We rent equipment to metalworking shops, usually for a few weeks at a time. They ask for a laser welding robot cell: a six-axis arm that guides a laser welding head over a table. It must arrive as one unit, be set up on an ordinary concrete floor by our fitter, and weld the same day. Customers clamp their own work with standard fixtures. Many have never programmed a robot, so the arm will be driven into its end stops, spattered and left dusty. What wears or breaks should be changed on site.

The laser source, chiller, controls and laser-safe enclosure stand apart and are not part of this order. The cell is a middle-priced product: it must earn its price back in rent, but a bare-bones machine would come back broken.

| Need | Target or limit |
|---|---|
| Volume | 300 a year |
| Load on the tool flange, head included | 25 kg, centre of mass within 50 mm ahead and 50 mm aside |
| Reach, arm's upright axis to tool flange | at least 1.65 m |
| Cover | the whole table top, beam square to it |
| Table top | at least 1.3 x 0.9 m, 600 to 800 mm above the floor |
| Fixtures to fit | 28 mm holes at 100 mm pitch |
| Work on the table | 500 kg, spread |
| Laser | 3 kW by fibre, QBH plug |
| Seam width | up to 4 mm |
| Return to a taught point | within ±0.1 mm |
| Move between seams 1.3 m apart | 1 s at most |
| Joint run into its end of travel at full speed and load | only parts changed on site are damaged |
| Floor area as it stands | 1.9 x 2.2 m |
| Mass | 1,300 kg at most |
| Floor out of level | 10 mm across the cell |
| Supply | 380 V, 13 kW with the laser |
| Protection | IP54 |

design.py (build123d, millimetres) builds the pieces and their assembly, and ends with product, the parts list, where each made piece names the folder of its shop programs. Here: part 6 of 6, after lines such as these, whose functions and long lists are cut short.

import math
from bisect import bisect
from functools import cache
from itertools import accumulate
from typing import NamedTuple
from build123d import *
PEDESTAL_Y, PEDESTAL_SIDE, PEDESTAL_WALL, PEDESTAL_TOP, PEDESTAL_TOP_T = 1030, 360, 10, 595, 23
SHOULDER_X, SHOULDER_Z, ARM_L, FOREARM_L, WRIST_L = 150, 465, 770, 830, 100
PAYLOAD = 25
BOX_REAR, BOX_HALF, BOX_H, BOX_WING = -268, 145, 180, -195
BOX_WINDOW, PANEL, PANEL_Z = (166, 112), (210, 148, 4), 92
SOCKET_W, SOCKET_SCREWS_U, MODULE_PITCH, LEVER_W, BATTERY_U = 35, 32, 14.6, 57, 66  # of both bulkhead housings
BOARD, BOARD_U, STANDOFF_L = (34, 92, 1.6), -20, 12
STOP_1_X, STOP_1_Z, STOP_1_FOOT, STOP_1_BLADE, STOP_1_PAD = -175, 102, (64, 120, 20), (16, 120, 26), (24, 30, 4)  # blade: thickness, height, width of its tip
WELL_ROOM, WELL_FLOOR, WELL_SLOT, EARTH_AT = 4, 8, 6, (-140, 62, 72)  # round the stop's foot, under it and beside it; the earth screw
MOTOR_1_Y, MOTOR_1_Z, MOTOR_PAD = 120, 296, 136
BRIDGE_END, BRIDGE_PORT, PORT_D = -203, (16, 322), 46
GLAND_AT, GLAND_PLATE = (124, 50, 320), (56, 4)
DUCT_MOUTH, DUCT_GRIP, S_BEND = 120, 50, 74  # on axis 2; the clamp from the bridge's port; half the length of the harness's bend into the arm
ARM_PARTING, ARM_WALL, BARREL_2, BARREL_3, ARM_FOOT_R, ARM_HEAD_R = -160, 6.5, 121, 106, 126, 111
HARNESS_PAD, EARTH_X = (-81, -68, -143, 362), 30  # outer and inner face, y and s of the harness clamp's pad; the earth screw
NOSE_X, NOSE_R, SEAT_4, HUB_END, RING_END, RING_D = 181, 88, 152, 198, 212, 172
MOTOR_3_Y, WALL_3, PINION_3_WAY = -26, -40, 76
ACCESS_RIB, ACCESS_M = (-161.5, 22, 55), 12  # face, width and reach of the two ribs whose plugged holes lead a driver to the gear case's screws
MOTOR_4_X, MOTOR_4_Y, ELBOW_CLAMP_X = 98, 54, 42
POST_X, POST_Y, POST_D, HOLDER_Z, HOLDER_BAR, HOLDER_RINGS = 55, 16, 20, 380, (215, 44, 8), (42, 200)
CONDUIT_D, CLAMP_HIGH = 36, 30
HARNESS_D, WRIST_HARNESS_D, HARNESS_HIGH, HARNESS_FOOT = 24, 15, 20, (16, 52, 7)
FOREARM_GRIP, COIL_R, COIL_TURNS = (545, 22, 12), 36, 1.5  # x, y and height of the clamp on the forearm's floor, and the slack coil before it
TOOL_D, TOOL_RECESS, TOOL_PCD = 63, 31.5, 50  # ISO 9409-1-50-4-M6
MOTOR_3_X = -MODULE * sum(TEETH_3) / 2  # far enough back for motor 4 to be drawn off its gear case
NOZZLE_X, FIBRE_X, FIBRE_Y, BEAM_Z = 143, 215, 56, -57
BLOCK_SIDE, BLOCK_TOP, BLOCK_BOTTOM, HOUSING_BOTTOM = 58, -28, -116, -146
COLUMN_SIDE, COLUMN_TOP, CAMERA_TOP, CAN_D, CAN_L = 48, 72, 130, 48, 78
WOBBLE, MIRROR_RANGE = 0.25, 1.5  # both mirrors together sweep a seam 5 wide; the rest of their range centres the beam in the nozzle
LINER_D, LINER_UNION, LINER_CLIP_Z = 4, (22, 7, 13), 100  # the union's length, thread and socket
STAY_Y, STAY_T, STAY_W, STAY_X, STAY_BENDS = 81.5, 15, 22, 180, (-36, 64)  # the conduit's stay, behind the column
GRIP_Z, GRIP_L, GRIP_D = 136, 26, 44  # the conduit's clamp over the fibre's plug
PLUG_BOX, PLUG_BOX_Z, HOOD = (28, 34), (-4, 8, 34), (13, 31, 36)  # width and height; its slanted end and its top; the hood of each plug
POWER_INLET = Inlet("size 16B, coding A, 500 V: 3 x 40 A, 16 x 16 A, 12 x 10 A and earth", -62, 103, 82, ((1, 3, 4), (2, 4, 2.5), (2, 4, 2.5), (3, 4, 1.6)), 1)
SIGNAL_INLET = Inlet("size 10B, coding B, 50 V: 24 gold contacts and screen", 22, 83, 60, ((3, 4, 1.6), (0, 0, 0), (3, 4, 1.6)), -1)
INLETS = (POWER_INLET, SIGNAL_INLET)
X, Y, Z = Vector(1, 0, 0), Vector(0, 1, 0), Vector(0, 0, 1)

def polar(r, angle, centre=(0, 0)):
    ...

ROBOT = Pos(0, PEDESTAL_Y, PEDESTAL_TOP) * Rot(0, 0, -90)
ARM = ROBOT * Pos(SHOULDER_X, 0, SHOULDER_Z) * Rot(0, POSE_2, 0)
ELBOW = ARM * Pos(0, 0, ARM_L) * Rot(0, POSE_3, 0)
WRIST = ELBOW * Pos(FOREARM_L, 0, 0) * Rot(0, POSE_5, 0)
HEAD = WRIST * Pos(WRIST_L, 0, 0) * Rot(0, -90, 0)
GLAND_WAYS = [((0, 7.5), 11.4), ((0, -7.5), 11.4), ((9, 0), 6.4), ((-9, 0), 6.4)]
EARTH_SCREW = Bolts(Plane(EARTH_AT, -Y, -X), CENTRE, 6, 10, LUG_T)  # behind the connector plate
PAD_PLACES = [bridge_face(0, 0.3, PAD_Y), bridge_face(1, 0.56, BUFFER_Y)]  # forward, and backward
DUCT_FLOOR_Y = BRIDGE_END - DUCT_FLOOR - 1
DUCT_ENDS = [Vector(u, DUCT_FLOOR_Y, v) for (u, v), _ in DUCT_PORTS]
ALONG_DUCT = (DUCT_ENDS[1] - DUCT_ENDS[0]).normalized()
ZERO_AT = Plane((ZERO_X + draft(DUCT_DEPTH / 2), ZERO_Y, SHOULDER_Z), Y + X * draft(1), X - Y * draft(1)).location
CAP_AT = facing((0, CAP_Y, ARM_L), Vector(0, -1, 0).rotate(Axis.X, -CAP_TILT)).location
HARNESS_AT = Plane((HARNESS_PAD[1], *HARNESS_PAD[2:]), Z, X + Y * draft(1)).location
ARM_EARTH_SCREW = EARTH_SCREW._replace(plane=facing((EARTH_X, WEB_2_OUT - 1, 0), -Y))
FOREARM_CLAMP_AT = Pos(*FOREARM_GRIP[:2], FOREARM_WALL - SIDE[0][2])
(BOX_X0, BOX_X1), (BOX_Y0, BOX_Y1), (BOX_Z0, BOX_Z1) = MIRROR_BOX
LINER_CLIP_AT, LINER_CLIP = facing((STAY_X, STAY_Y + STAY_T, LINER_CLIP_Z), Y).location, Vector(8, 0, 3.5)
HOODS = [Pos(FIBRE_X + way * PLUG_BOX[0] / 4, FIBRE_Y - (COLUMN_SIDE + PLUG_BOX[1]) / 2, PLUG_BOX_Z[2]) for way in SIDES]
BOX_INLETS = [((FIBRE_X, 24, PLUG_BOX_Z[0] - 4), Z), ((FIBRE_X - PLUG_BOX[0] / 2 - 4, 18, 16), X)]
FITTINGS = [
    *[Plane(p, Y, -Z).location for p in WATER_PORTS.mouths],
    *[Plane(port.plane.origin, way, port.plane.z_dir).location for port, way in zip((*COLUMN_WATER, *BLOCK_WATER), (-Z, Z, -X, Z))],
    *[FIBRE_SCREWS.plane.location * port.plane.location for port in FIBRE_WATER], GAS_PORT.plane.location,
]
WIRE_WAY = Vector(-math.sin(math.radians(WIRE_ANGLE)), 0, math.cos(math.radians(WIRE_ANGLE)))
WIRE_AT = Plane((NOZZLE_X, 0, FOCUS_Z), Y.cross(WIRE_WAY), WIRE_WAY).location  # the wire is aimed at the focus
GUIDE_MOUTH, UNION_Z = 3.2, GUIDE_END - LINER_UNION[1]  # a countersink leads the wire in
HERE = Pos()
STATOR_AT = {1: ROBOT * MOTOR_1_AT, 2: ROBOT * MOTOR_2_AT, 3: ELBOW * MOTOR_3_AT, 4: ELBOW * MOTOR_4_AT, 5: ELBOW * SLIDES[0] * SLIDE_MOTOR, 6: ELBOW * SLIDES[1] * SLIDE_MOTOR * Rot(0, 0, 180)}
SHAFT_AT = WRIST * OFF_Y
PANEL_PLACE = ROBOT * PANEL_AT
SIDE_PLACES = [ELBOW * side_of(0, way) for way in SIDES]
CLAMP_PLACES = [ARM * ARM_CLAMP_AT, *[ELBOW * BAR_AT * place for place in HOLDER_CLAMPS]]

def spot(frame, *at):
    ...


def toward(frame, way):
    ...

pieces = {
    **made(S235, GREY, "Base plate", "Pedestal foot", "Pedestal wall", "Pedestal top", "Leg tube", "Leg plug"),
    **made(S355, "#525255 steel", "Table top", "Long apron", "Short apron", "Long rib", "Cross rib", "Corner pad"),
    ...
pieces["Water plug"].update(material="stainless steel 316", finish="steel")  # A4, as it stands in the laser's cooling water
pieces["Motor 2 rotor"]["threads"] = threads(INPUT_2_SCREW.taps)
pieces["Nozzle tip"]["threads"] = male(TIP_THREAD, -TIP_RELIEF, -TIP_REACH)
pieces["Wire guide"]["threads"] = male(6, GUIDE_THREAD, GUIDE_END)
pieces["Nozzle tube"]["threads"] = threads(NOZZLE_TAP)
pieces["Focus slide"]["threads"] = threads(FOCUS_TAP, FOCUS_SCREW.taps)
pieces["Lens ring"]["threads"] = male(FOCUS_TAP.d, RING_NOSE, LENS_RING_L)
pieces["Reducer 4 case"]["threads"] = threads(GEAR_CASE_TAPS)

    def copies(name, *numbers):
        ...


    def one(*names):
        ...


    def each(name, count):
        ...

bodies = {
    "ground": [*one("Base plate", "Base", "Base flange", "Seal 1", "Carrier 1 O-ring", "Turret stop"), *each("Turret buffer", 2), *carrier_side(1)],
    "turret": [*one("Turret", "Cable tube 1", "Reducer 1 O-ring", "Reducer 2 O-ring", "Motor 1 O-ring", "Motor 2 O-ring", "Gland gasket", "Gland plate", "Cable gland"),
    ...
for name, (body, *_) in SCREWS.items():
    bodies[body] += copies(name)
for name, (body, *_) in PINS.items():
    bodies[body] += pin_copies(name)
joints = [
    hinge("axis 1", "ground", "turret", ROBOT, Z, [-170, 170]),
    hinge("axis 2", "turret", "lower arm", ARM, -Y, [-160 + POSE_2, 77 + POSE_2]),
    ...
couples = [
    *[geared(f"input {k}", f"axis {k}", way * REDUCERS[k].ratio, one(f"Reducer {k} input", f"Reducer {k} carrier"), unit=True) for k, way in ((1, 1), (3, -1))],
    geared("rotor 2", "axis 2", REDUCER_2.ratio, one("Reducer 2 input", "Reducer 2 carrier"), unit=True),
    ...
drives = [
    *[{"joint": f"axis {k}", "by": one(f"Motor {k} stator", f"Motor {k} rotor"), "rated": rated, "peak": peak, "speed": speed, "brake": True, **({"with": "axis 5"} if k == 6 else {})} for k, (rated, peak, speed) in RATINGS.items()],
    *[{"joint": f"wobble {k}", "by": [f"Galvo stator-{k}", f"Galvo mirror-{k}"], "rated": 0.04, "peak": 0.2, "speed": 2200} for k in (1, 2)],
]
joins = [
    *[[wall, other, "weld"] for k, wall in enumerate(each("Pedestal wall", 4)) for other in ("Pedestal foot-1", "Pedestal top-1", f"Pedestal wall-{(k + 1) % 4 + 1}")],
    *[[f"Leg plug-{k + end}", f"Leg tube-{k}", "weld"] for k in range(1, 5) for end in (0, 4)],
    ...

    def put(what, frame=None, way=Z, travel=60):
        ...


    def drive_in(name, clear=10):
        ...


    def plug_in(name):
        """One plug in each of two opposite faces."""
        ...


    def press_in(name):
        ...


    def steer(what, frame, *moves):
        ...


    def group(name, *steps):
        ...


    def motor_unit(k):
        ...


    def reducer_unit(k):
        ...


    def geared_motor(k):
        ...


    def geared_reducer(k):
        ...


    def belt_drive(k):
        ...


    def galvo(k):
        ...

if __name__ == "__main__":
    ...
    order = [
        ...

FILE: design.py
        group("connectors", put("Connector plate"), put(each("Standoff", 4), PANEL_PLACE, Z, 15), put(one("Harness socket", "Encoder socket"), PANEL_PLACE, Z, 25), drive_in("Socket screw"),
              put("Battery pack", PANEL_PLACE, -Z, 10), drive_in("Battery screw"), put("Battery board", PANEL_PLACE, -Z, 10), drive_in("Board screw")),
        geared_reducer(1),
        group("turret", put("Turret"), put("Cable tube 1", ROBOT, -Z, 120), put("@reducer 1", ROBOT, -Z, 125), drive_in("Case 1 screw"), drive_in("Turret grease plug", 4)),
        group("turret stop", put("Turret stop"), put("Turret buffer-1", ROBOT, Y, 10), put("Turret buffer-2", ROBOT, -Y, 10)),
        group("base flange", put("Base flange"), press_in("Carrier 1 dowel")),
        group("base", put("Base"), put("@base flange", ROBOT, Z, 40), drive_in("Base flange screw"), put("Seal 1", ROBOT, Z, 20), put("@turret stop", ROBOT, Z, BOX_H - STOP_1_Z + 5), drive_in("Turret stop screw"), drive_in("Base plug"), drive_in("Grease outlet plug"),
              put("Earth lug", ROBOT, -X, 150), drive_in("Earth screw", 150), put("@turret", ROBOT, Z, 50), drive_in("Carrier 1 screw"), put("Connector gasket", PANEL_PLACE, Z, 10), put("@connectors", PANEL_PLACE, Z, 25), drive_in("Connector plate screw")),
        put("@base", ROBOT, Z, 20), drive_in("Base bolt"),
        geared_motor(1), put("@motor 1", ROBOT, Z, 45), drive_in("Motor 1 screw"),
        put("Gland gasket", ROBOT, Y, 10), put("Gland plate", ROBOT, Y, 10), drive_in("Gland plate screw"), put("Cable gland", ROBOT, Y, 12),
        put("Shoulder pad", ROBOT * PAD_PLACES[0], Z, 10), *[put(layer, ROBOT * PAD_PLACES[1], Z, 10) for layer in each("Shoulder buffer", 3)],
        put("Reducer 2 O-ring", ROBOT, -Y, 10), put(reducer_unit(2), ROBOT, -Y, 50), drive_in("Case 2 screw"), put("Carrier 2 O-ring", ROBOT, -Y, 10), drive_in("Cheek grease plug"),
        group("motor 2", motor_unit(2), put("Motor 2 O-ring", STATOR_AT[2], Z, 60)), put("@motor 2", ROBOT, Y, 120), drive_in("Motor 2 screw"), drive_in("Input 2 screw", 30),

        group("lower arm", put("Lower arm"), press_in("Carrier 2 dowel"), press_in("Carrier 3 dowel")),
        put("@lower arm", ARM, -Y, 45), put("Washer ring 2", ARM, -Y, 85), drive_in("Carrier 2 screw"), drive_in("Shoulder grease plug"), drive_in("Arm grease plug"), put("Seal 3", ARM, Y, 45),
        steer("Arm harness clamp-1", ARM, X * 50, -Y * 18, -Z * HARNESS_PAD[3], -Y * 70), drive_in("Harness clamp screw"), put("Earth lug-2", ARM, -Y, 80), drive_in("Arm earth screw"),
        put("Arm gasket", ARM, -Y, 10), put("Arm hatch", ARM, -Y, 10), drive_in("Arm hatch screw"), put("Black conduit clamp", CLAMP_PLACES[0], Z, 10), drive_in("Arm clamp screw"),
        group("duct", put("Cable duct"), put("Duct seal", ROBOT, Y, 10), put("Harness clamp", ROBOT, -Y, 25), drive_in("Duct clamp screw"), put("Zero plate", ROBOT * ZERO_AT, Z, 10), drive_in("Zero plate screw")),
        press_in("Duct dowel"), press_in("Duct diamond pin"), put("@duct", ROBOT, -Y, 15), drive_in("Duct screw"),

        geared_reducer(3), geared_motor(3), geared_motor(4),
        group("reducer 4", put(reducer_unit(4)), put("Wheel 4", ELBOW, -X, 25), drive_in("Wheel 4 screw"), put("Gear case O-ring", ELBOW, -X, 35)),
        group("gear case", put("Gear case"), put("Seal 4", ELBOW, X, 35), drive_in("Case grease plug"), put("@motor 4", ELBOW, -X, 28), drive_in("Motor 4 screw")),
        group("stop", put("Stop block"), put("Elbow buffer-1", ELBOW, Z, 10), put("Elbow buffer-2", ELBOW, -Z, 10)),
        group("elbow", put("Elbow"), put("Cable tube 3", ELBOW, -Y, 75), put("@reducer 3", ELBOW, -Y, 110), drive_in("Case 3 screw"), drive_in("Elbow grease plug"),
              put("@reducer 4", ELBOW, X, 85), drive_in("Case 4 screw"), put("Elbow clamp", ELBOW, Y, 180), drive_in("Elbow clamp screw"),
              steer("@gear case", ELBOW, -X * 30, Y * 20, -X * 6, Y * 190), drive_in("Gear case screw", MOTOR_4_X - ACCESS_RIB[0]), drive_in("Access plug"),
              put("@motor 3", ELBOW, Y, 215), drive_in("Motor 3 screw"),
              put("@stop", ELBOW, -Y, 10), drive_in("Stop block screw"), put("Vent plug", ELBOW, X, 12)),
        put("@elbow", ELBOW, Y, 60), put("Washer ring 3", ARM, -Y, 125), drive_in("Carrier 3 screw"),
        group("hub", put("Forearm hub"), press_in("Hub dowel"), press_in("Ring dowel"), put("Cable tube 4", ELBOW, -X, 25)), put("@hub", ELBOW, X, 95), drive_in("Hub screw"),

        group("reducer 5", put(reducer_unit(5)), put("Output 5 O-ring", ELBOW, -Y, 10)),
        group("reducer 6", put(reducer_unit(6)), put("Case 6 O-ring", WRIST, -X, 60), put("Mitre gear-2", WRIST, -X, 22), drive_in("Mitre 2 screw")),
        group("shaft", put("Cross shaft"), put(one("Shaft inner ring", "Shaft outer ring"), SHAFT_AT, -Z, 30)),
        group("cross shaft", put("Support sleeve"), put("Sleeve O-ring", SHAFT_AT, -Z, 10), put("Seal 6", SHAFT_AT, Z, 20), put("@shaft", SHAFT_AT, -Z, 60), put(one("Sealed inner ring", "Sealed outer ring"), SHAFT_AT, Z, 30),
              put("Mitre key", SHAFT_AT, X, 6), put("Mitre gear", SHAFT_AT, -Z, 22), drive_in("Mitre 1 screw"), put("Shaft key", SHAFT_AT, X, 6)),
        group("wrist body", put("Wrist body"), press_in("Output 5 dowel"), *plug_in("Wrist grease plug")),
        group("tool flange", put("Tool flange"), press_in("Output 6 dowel")),
        group("forearm", put("Forearm"), steer("Forearm clamp-1", ELBOW, Z * 45, Y * 80), drive_in("Forearm clamp screw"),
              put("@wrist body", WRIST, X, 130), put("@reducer 5", ELBOW, Y, 45), drive_in("Case 5 screw"), put("Washer ring 5", WRIST, -Y, 100), drive_in("Output 5 screw"),
              put("@reducer 6", WRIST, X, 60), put("Wrist ring", WRIST, X, 15), drive_in("Case 6 screw"), put("@tool flange", WRIST, X, 10), drive_in("Tool flange screw"),
              put("@cross shaft", SHAFT_AT, Z, 60), drive_in("Sleeve screw"), put(one("Support inner ring", "Support outer ring"), SHAFT_AT, Z, 38), put("Circlip", SHAFT_AT, Z, 28), *belt_drive(5), *belt_drive(6)),
        put("@forearm", ELBOW, X, 15), *[put(copies("Ring screw")[k:k + 4], ELBOW, X, 35) for k in range(0, 16, 4)],

        *[step for k, side in enumerate(("Left", "Right")) for step in (put(f"Side gasket-{k + 1}", SIDE_PLACES[k], Z, 25), put(f"Side cover-{k + 1}", SIDE_PLACES[k], Z, 25), drive_in(f"{side} cover screw"))],
        *plug_in("Cover plug"), put("Top gasket", ELBOW, Z, 10), put("Top hatch", ELBOW, Z, 10), drive_in("Top hatch screw"), put(each("Port plug", 6), ELBOW, Z, 10),
        put("Elbow gasket", ELBOW, Y, 12), put("Elbow cover", ELBOW, Y, 12), drive_in("Elbow cover screw"), put("Elbow cap", ELBOW, Y, 12),
        put("Cap gasket", ARM * CAP_AT, Z, 10), put("Arm cap", ARM * CAP_AT, Z, 10), drive_in("Cap screw"),
        put("Duct gasket", ROBOT, -Y, 10), put("Duct cover", ROBOT, -Y, 10), drive_in("Duct cover screw"),
        group("holder", put("Holder foot"), put("Holder post", ELBOW, Z, 10), put("Holder bar", ELBOW, -Y, 10)), put("@holder", ELBOW, Z, 10), drive_in("Holder screw"),
        put(["Black conduit clamp-2", "White conduit clamp-1"], ELBOW, -Y, 10), drive_in("Holder clamp screw"),

        group("drawer", put("Glass drawer"), put("Cover glass", HEAD, Z, 10), put("Glass seal", HEAD, Z, 10)),
        group("collimator", put("Focus slide"), put("Collimator lens", HEAD, Z, 25), put("Glass O-ring-2", HEAD, Z, 20), put("Lens ring", HEAD, Z, 15)),
        group("guide", put("Wire guide"), put("Guide nut-1", HEAD, WIRE_WAY, 30)),
        group("wire guide", put("Wire bracket"), put("@guide", HEAD, -WIRE_WAY, 30), put("Guide nut-2", HEAD, WIRE_WAY, 25), put("Liner union", HEAD, WIRE_WAY, 12)),
        group("stay", put("Conduit stay"), put("Head conduit clamp", HEAD, -Y, 10), drive_in("Head clamp screw"), put("Liner clip", HEAD, Y, 10), drive_in("Liner clip screw")),
        group("head", put("Focus block"), put("Focus lens", HEAD, Z, 90), put("Glass O-ring", HEAD, Z, 85), put("Lens sleeve", HEAD, Z, 85), press_in("Splitter pin"), put("Beam splitter", HEAD), drive_in("Splitter screw"),
              put("Camera tube", HEAD, Z, 10), drive_in("Camera tube screw"), put("Camera", HEAD), drive_in("Camera screw"),
              press_in("Box dowel"), press_in("Box diamond pin"), put("Mirror box", HEAD, Y, 10), drive_in("Mirror box screw"), drive_in("Water plug"), *galvo(1), *galvo(2), put("Lid gasket", HEAD, Y, 10), put("Box lid", HEAD, Y, 10), drive_in("Lid screw"),
              put("Sight gasket", HEAD, X, 10), put("Sight cover", HEAD, X, 10), drive_in("Sight cover screw"), put("Spatter plate", HEAD, -Z, 10), drive_in("Spatter plate screw"),
              put("Collimator body", HEAD, Z, 10), drive_in("Collimator screw"), put("@collimator", HEAD, Z, 75), drive_in("Focus screw"), put("Fibre socket", HEAD, Z, 10), drive_in("Fibre socket screw"),
              put("Plug box", HEAD, -Y, 10), drive_in("Plug box screw"), put(each("Wobble plug", 2), HEAD, Z, 10),
              put("Drawer housing", HEAD, -Z, 10), drive_in("Housing screw"), put("@drawer", HEAD, X, 50), drive_in("Drawer screw"), put("Nozzle tube", HEAD, -Z, 10), drive_in("Nozzle screw"), put("Nozzle tip", HEAD, -Z, 25),
              *[put(f"Hose fitting-{k + 1}", HEAD * place, Z, 6) for k, place in enumerate(FITTINGS)], put("@wire guide", HEAD, -X, 10), drive_in("Wire bracket screw"),
              put("Back plate", HEAD, -X, 10), drive_in("Focus block screw"), put("Mount plate", HEAD, Z, 10), drive_in("Back plate screw"), put("Tool dowel", HEAD, Z, 12),
              put("@stay", HEAD, Y, 60), drive_in("Stay screw")),
        put("@head", HEAD, -Z, 12), drive_in("Mount screw"),

        *[step for k in range(1, 5) for step in (group(f"leg {k}", put(f"Leg tube-{k}"), put(f"Leg plug-{k}", HERE, -Z, 25), put(f"Leg plug-{k + 4}", HERE, Z, 25)), put(f"@leg {k}", HERE, Z, 10))],
        drive_in("Leg bolt"),
        group("table", put("Table top"), *[put(each(name, count), HERE, -Z, 200) for name, count in (("Long apron", 2), ("Short apron", 2), ("Long rib", 2), ("Cross rib", 4), ("Corner pad", 4))]),
        put("@table", HERE, Z, 10), drive_in("Table bolt", 170),
    ]

    # ------------------------------------------------------------ cables

    FRAMES = {"ground": ROBOT, "turret": ROBOT, "lower arm": ARM, "elbow": ELBOW, "forearm": ELBOW, "head": HEAD}

    def on(body, *points, frame=None):
        """Points (x, y, z[, direction]) in the frame of a body."""
        return [[body, spot(frame or FRAMES[body], *p[:3]), toward(frame or FRAMES[body], p[3]) if len(p) > 3 else None] for p in points]

    def beside(trunk, u, v):
        """One cable of a bundle, which keeps its place in it through the bends."""
        out, side = [], Vector(toward(ROBOT, X))
        for (body, at, way), (*_, before) in zip(trunk, [trunk[0], *trunk]):
            a, b = Vector(before), Vector(way)
            side = side - (a + b) * (side.dot(b) / (1 + a.dot(b)))
            out.append([body, [round(c, 2) for c in Vector(at) + side * u + b.cross(side) * v], way])
        return out

    def cable(d, *runs, finish="black rubber"):
        points = [point for run in runs for point in run]
        chord = lambda k: (Vector(points[k + 1][1]) - Vector(points[k][1])).normalized()
        return {"d": d, "finish": finish, "through": [[body, at, way or toward(HERE, chord(k - 1) + chord(k))] for k, (body, at, way) in enumerate(points)]}

    def from_socket(which, k):
        """Under the well of the stop."""
        inlet, tier = INLETS[which], (k - 1) // 2
        y, z = 14 * (k % 2 - 0.5) - inlet.u, PANEL_Z - inlet.hole / 2 + 8 + tier * inlet.hole / 7
        return on("ground", (BOX_REAR + 15, y, z, X), (-130, 0.45 * y + 5 * (k % 2 - 0.5), 36 + 13 * tier, X))

    DUCT_Y = DUCT_FLOOR_Y - HARNESS_HIGH
    to_elbow = [
        *on("ground", (0, -10, 150, Z)),
        *on("turret", (0, -10, 288, Z), (6, -46, 324, -Y), (BRIDGE_PORT[0], DUCT_Y + 33, BRIDGE_PORT[1], -Y),
            *[(*(end - Y * HARNESS_HIGH + ALONG_DUCT * run), ALONG_DUCT) for end, run in zip(DUCT_ENDS, (33, -S_BEND))]),
        *on("lower arm", (0, ARM_PARTING - 5, S_BEND, Z), *[(*(HARNESS_AT * Pos(u, 0, HARNESS_HIGH)).position, Z) for u in (-28, 28)], (-10, -175, 580, Z), (0, -190, ARM_L - 37, Z), (0, -153, ARM_L, Y)),
        *on("elbow", (0, -36, 0, Y)),
    ]
    GRIPPED = FOREARM_CLAMP_AT.position + Z * FOREARM_GRIP[2]

    def ease(t):
        return (t := min(max(t, 0), 1)) * t * (3 - 2 * t)

    def coil(t):
        """From the hub, at 0, to the forearm's clamp, at 1. It winds and unwinds as axis 4 turns."""
        r = COIL_R * ease(2.5 * t) + (math.hypot(GRIPPED.Y, GRIPPED.Z) - COIL_R) * ease(2.5 * t - 1.5)
        return Vector(RING_END + t * (GRIPPED.X - 20 - RING_END), *polar(r, math.degrees(math.atan2(GRIPPED.Z, GRIPPED.Y)) - 360 * COIL_TURNS * (1 - ease(t))))

    to_forearm = [
        *to_elbow, *on("elbow", *[(ELBOW_CLAMP_X + u, MOTOR_3_Y + HARNESS_HIGH, 0, X) for u in (-10, 6)], (MOTOR_4_X - 4, 0, 0, X)),
        *on("forearm", *[(*coil(k / 10), coil(k / 10 + 0.001) - coil(k / 10 - 0.001)) for k in range(11)], (*(GRIPPED + X * 8), X)),
    ]
    LANE_R, LANE_TURN = 8.25, 0

    def lane(angle):
        """Round motor 3's cable; together they fill the clamps."""
        return beside(to_elbow, *polar(LANE_R, LANE_TURN + angle))

    def wrist_lane(angle, r, tight):
        """From the elbow on, the four cables close up to fill their own clamps."""
        return [*lane(angle), *beside(to_forearm, *polar(r, LANE_TURN + tight))[len(to_elbow):]]

    def to_gland(start, way):
        (x, y), (u, v) = start, GLAND_WAYS[way][0]
        z = GLAND_AT[2] - v
        return [*on("ground", (x, y, 150, Z)), *on("turret", (x, y, z - 35, Z), (x + 36, y / 2, z, X - Y * y / 50), (GLAND_AT[0] + u - 38, 0, z, X), (GLAND_AT[0] + u, 38, z, Y), (GLAND_AT[0] + u, GLAND_AT[1] + 28, z, Y))]

    def hose(k, way=1):
        """Out of fitting k, or into it."""
        return on("head", (12, 0, 8, X * way), frame=HEAD * FITTINGS[k])

    def into_conduit(x, y):
        """Past the head's clamp, and in through the slit of the conduit."""
        slit = Vector(230, 46, 250)
        return on("head", (x, y, GRIP_Z, Z), (slit.X + (x - slit.X) / 5, slit.Y + (y - slit.Y) / 5, slit.Z, slit - Vector(x, y, 100)))

    # Supply, from the controller's cabinet (380 V three-phase, 31 A, 13 kW with the laser; left out):
    #   harness socket (16B; 3 contacts of 40 A for motor 2, 15 of 16 A for the other motors, 12 of 10 A for the brakes, and earth): six servo channels, fused in the cabinet, and six outputs of the 24 V 4 A brake rail. Each motor's power cable has U, V, W, earth and the brake's pair:
    #     400 V for motors 1 and 2 (peak 14 and 21 A; 4 x 1.5 + 2 x 0.5 mm2) and for motor 3 (peak 11 A; 4 x 1 + 2 x 0.5 mm2), 200 V for motors 4 to 6 (peak 8, 8, 5 A; 6 x 0.5 mm2).
    #     Its earth goes by leads of 4 mm2 to the earth screws of the base and the lower arm, and by each power cable to the motor's frame and the casting that carries it.
    #   encoder socket (10B, coded otherwise; 24 contacts): 5 V 1 A and one RS-485 pair for each encoder, and the 3.6 V back-up from the battery board (0.3 mA in all), whose second plug takes the new cell before the old one is pulled.
    #   The harness is of torsion cable for 360 degrees a metre. Between its clamps it has 510 at axis 2 (235 degrees a metre), 590 at axis 3 (210) and 650 at axis 4 (290).
    #   The stop circuit opens two contactors ahead of the channels, drops the brake rail and opens the laser's interlock.
    #   conduit: the fibre, water in and out for the fibre socket and, in series, for column, mirror box and focus block; shielding gas, welding wire, +-15 V 3 A from the wobble driver to each galvanometer, 12 V 0.1 A to the camera.
    #     It is gripped on the lower arm, the elbow and the head, and slides in the white ring. From there to the head it is 1250 long, where the wrist's furthest pose needs 1110; it bends at 200, the wire's liner at 100.
    cables = [
        cable(11, from_socket(0, 1), to_gland((4, 16.5), 1), on("turret", (118, 146, 328, Y), (66, 198, 330, -X), (-45, 198, 335, -X), (-89, 194, 380, Z), (-89, 192, 471, Z), (-89, 156, 507, -Y), (-89, MOTOR_1_Y, 471, -Z))),
        cable(11, from_socket(0, 2), to_gland((11, 5), 0), on("turret", (SHOULDER_X, 180, 304, Y), (SHOULDER_X, 216, 340, Z), (SHOULDER_X, 180, 376, -Y), (SHOULDER_X, 175, 376, -Y))),
        cable(6, from_socket(1, 1), to_gland((-6, 16.5), 3), on("turret", (108, 146, 316, Y), (62, 192, 316, -X), (-30, 192, 316, -X), (-72, 190, 360, Z), (-74, 186, 455, Z), (-74, 142, 495, -Y), (-53.5, MOTOR_1_Y, 495, X))),
        cable(6, from_socket(1, 2), to_gland((-12, 9), 2), on("turret", (170, 175, 322, Y), (170, 209, 356, Z), (SHOULDER_X, 209, 411.5, Z))),
        cable(9, from_socket(0, 3), to_elbow, on("elbow", (0, 8, -30, Y / 3 - Z), (-16, 42, -74, (-0.6, 0.7, -0.4)), (MOTOR_3_X + 28, 68, -83, -X), (MOTOR_3_X, 68, -55, Z))),
        cable(5, from_socket(1, 3), lane(228), on("elbow", (10, 8, -28, Y / 2 - Z), (6, 60, -58, Y), (-20, 120, -68, Y - X), (MOTOR_3_X + 24, 145, -66, -X), (MOTOR_3_X, 145, -41, Z))),
        cable(7, from_socket(0, 4), lane(52), on("elbow", (8, 8, 26, Y / 2 + Z), (22, 45, 50, Y), (40, 89, 48, Y), (44, 113, 24, -Z), (44, MOTOR_4_Y + 35, 0, -Y))),
        cable(5, from_socket(1, 4), lane(135), on("elbow", (-7, 8, 26, Y / 2 + Z), (-7, 45, 46, Y), (-7, 80, 42, Y), (-7, 101, 21, -Z), (-7, MOTOR_4_Y + 25, 0, -Y))),
        cable(7, from_socket(0, 5), wrist_lane(0, 3.75, 0), on("forearm", (579, 16, -21.5, (1, -4, 9)), (605, 7, 0, X))),
        cable(5, from_socket(1, 5), wrist_lane(270, 4.8, 270), on("forearm", (572, 18, -49, (10, -8, 2)), (588, -13, -27, (4, -10, 8)), (615, -44, 0, X))),
        cable(7, from_socket(0, 6), wrist_lane(180, 3.75, 180), on("forearm", (591, 8, -33, (10, -6, 7)), (575, -17.5, 0, -X))),
        cable(5, from_socket(1, 6), wrist_lane(97, 4.8, 90), on("forearm", (577, 22, -29, (10, 2, 10)), (565, 27.4, 0, -X))),
        cable(4, on("ground", (BOX_REAR + 15, 8 - POWER_INLET.u, PANEL_Z, X), (-200, 8 - POWER_INLET.u, EARTH_AT[2], X)), on("ground", (-8.5, 0, 12, -Z), frame=ROBOT * EARTH_SCREW.plane.location), finish="green rubber"),
        cable(4, on("ground", (BOX_REAR + 15, -8 - POWER_INLET.u, PANEL_Z, X), (-130, 22, 72, X)), lane(312)[:6], on("lower arm", (-8.5, 0, 12, -Z), frame=ARM * ARM_EARTH_SCREW.plane.location), finish="green rubber"),
        cable(3, on("ground", (BATTERY_U, 24, -18, -Z), ((BATTERY_U + BOARD_U) / 2, 27, -36, -X), (BOARD_U, 30, -15, Z), frame=PANEL_PLACE)),
        cable(3, on("ground", (BOARD_U, -30, -15, -Z), ((BOARD_U + SIGNAL_INLET.u) / 2, -28, -36, X), (SIGNAL_INLET.u, -26, -15, Z), frame=PANEL_PLACE)),
        cable(CONDUIT_D,
              on("ground", (-620, 160, CONDUIT_D / 2 - PEDESTAL_TOP, X), (-385, 115, -350, Z), (-370, 70, 130), (-230, -15, 450)),
              on("lower arm", (0, 0, CLAMP_HIGH, X), frame=CLAMP_PLACES[0]), on("lower arm", (-262, -120, 632)),
              on("elbow", (-353, -90, 70), (-323, -70, 224), (-235, -50, 317), (-111, -35, 362), *[(x, POST_Y - POST_D / 2 - HOLDER_BAR[2] - CLAMP_HIGH, HOLDER_Z, X) for x in HOLDER_RINGS]),
              on("elbow", (399, -138, 461, (12, -20, 19))), on("forearm", (624, -249, 532, (20, -1, -5))),
              on("head", (240, -174, 557, (17, 20, -6)), (281, 10, 363, (-10, 8, -20)), *[(FIBRE_X, FIBRE_Y, z, -Z) for z in (GRIP_Z + GRIP_L, CAMERA_TOP)])),
        cable(6, hose(3), into_conduit(FIBRE_X + 19.5, 24), finish="clear"),
        cable(6, hose(2), on("head", (225, 97, BOX_Z0 + 11, -Z), (225, 78, BOX_Z0 - 8, -Y)), hose(1, -1), finish="clear"),
        cable(6, hose(0), on("head", (158, 90, -103, -X), (128, 64, -104, -Y)), hose(4, -1), finish="clear"),
        cable(6, hose(5), on("head", (168, -37, 0, Z)), into_conduit(180, -14), finish="clear"),
        *[cable(6, hose(k), into_conduit(*tuple((FITTINGS[k] * Pos(0, 0, 8)).position)[:2]), finish="clear") for k in (6, 7)],
        cable(6, hose(8), on("head", (202, 70, HOUSING_BOTTOM + 11, Y), (202, 94, BOX_Z0, Z)), into_conduit(204, 92), finish="clear"),
        cable(4, on("head", (FIBRE_X, -31, BEAM_Z, -Y), (FIBRE_X, -52, BEAM_Z, -Y), (FIBRE_X, -68, -41, Z), (FIBRE_X, -50, -24, Y), (FIBRE_X, 8, -24, Y), (*BOX_INLETS[0][0], Z)), finish="light grey rubber"),
        cable(4, on("head", (NOZZLE_X, FIBRE_Y, 30, Z), (NOZZLE_X, FIBRE_Y, 52, Z), (158, 37, 70, (4, -5, 0)), (174, 18, 42, -Z), (*BOX_INLETS[1][0], X)), finish="light grey rubber"),
        *[cable(5, on("head", (0, 0, HOOD[2], Z), frame=HEAD * place), into_conduit(*tuple(place.position)[:2])) for place in HOODS],
        cable(3, on("head", (NOZZLE_X, 0, CAMERA_TOP + 2, Z), (175, 20, 185, (1, 0.6, 1)), (222, 42, 250, (2, 1, 4))), finish="light grey rubber"),
        cable(LINER_D, on("head", *[(0, 0, UNION_Z + LINER_UNION[0] - z, Z) for z in (LINER_UNION[2], 0)], frame=HEAD * WIRE_AT),
              on("head", (13, 21, -142, (-1, 5, 10)), (55, 94, -61, (10, 8, 5)), (164, 117, 11, (7, -3, 10)), *[(STAY_X + LINER_CLIP.X, STAY_Y + STAY_T + LINER_CLIP.Z, z, Z) for z in (LINER_CLIP_Z - 8, GRIP_Z)], (243, 45, 295, (5, -5, 7))), finish="white plastic"),
    ]

    # ------------------------------------------------------------ a weld along and across the table

    def pose(seconds, *angles, wobble=0, **more):
        return {"move": {**{f"axis {k + 1}": angle for k, angle in enumerate(angles)}, "wobble 1": wobble, "wobble 2": -wobble}, "seconds": seconds, **more}

    show = [
        pose(0.7, -28.1, -9.8, 3.7, 14.7, 1.7, -36),
        pose(0.3, -28.1, -17.6, 2.1, 16.3, -7.4, -39.1),
        {"light": True, "seconds": 0.1},
        pose(0.45, -17.6, -13.1, -5.8, 19.2, -12.8, -31.6, wobble=WOBBLE, steady=True),
        pose(0.45, -5.7, -10.8, -9.8, 21.8, -17, -22.3, wobble=-WOBBLE, steady=True),
        pose(0.45, 6.7, -10.9, -9.6, 23.1, -19.9, -11.3, wobble=WOBBLE, steady=True),
        pose(0.45, 18.5, -13.4, -5.3, 22.7, -21.2, 0.9, wobble=-WOBBLE, steady=True),
        pose(0.4, 13.5, -25.5, 16.4, 3.7, 5.1, -78.6),
        pose(0.35, 15.2, -17.6, 2, 4.4, -1.4, -77.7, wobble=WOBBLE, steady=True),
        pose(0.35, 17.3, -10.2, -10.8, 5.4, -7, -76.5, wobble=-WOBBLE, steady=True),
        {"light": False, "seconds": 0.1},
        pose(0.8, 85, 25, 5, 60, -30, 0),
        pose(1.2, -85, 25, 5, -60, -30, 40),
        pose(0.8, 0, 0, 0, 0, 0, 0),
    ]

    KILOGRAMS = {"arm": 175, "table": 335, "plate and feet": 550, "pedestal": 115, "head": 5}

    product = {
        "name": "Laser welding robot cell",
        "yearly": 300,
        "pieces": pieces,
        "bodies": bodies,
        "joins": joins,
        "joints": joints,
        "couples": couples,
        "drives": drives,
        "tools": [{"on": "Tool flange-1", "at": spot(HEAD, 0, 0, 0), "payload_kg": PAYLOAD}],
        "cables": cables,
        "order": order,
        "show": show,
        "spec": {"grams": 1000 * sum(KILOGRAMS.values()), "volts": 380, "watts": 13000, "ip": 54, "mates": [["Tool flange-1", f"PCD {TOOL_PCD}"]]},
    }
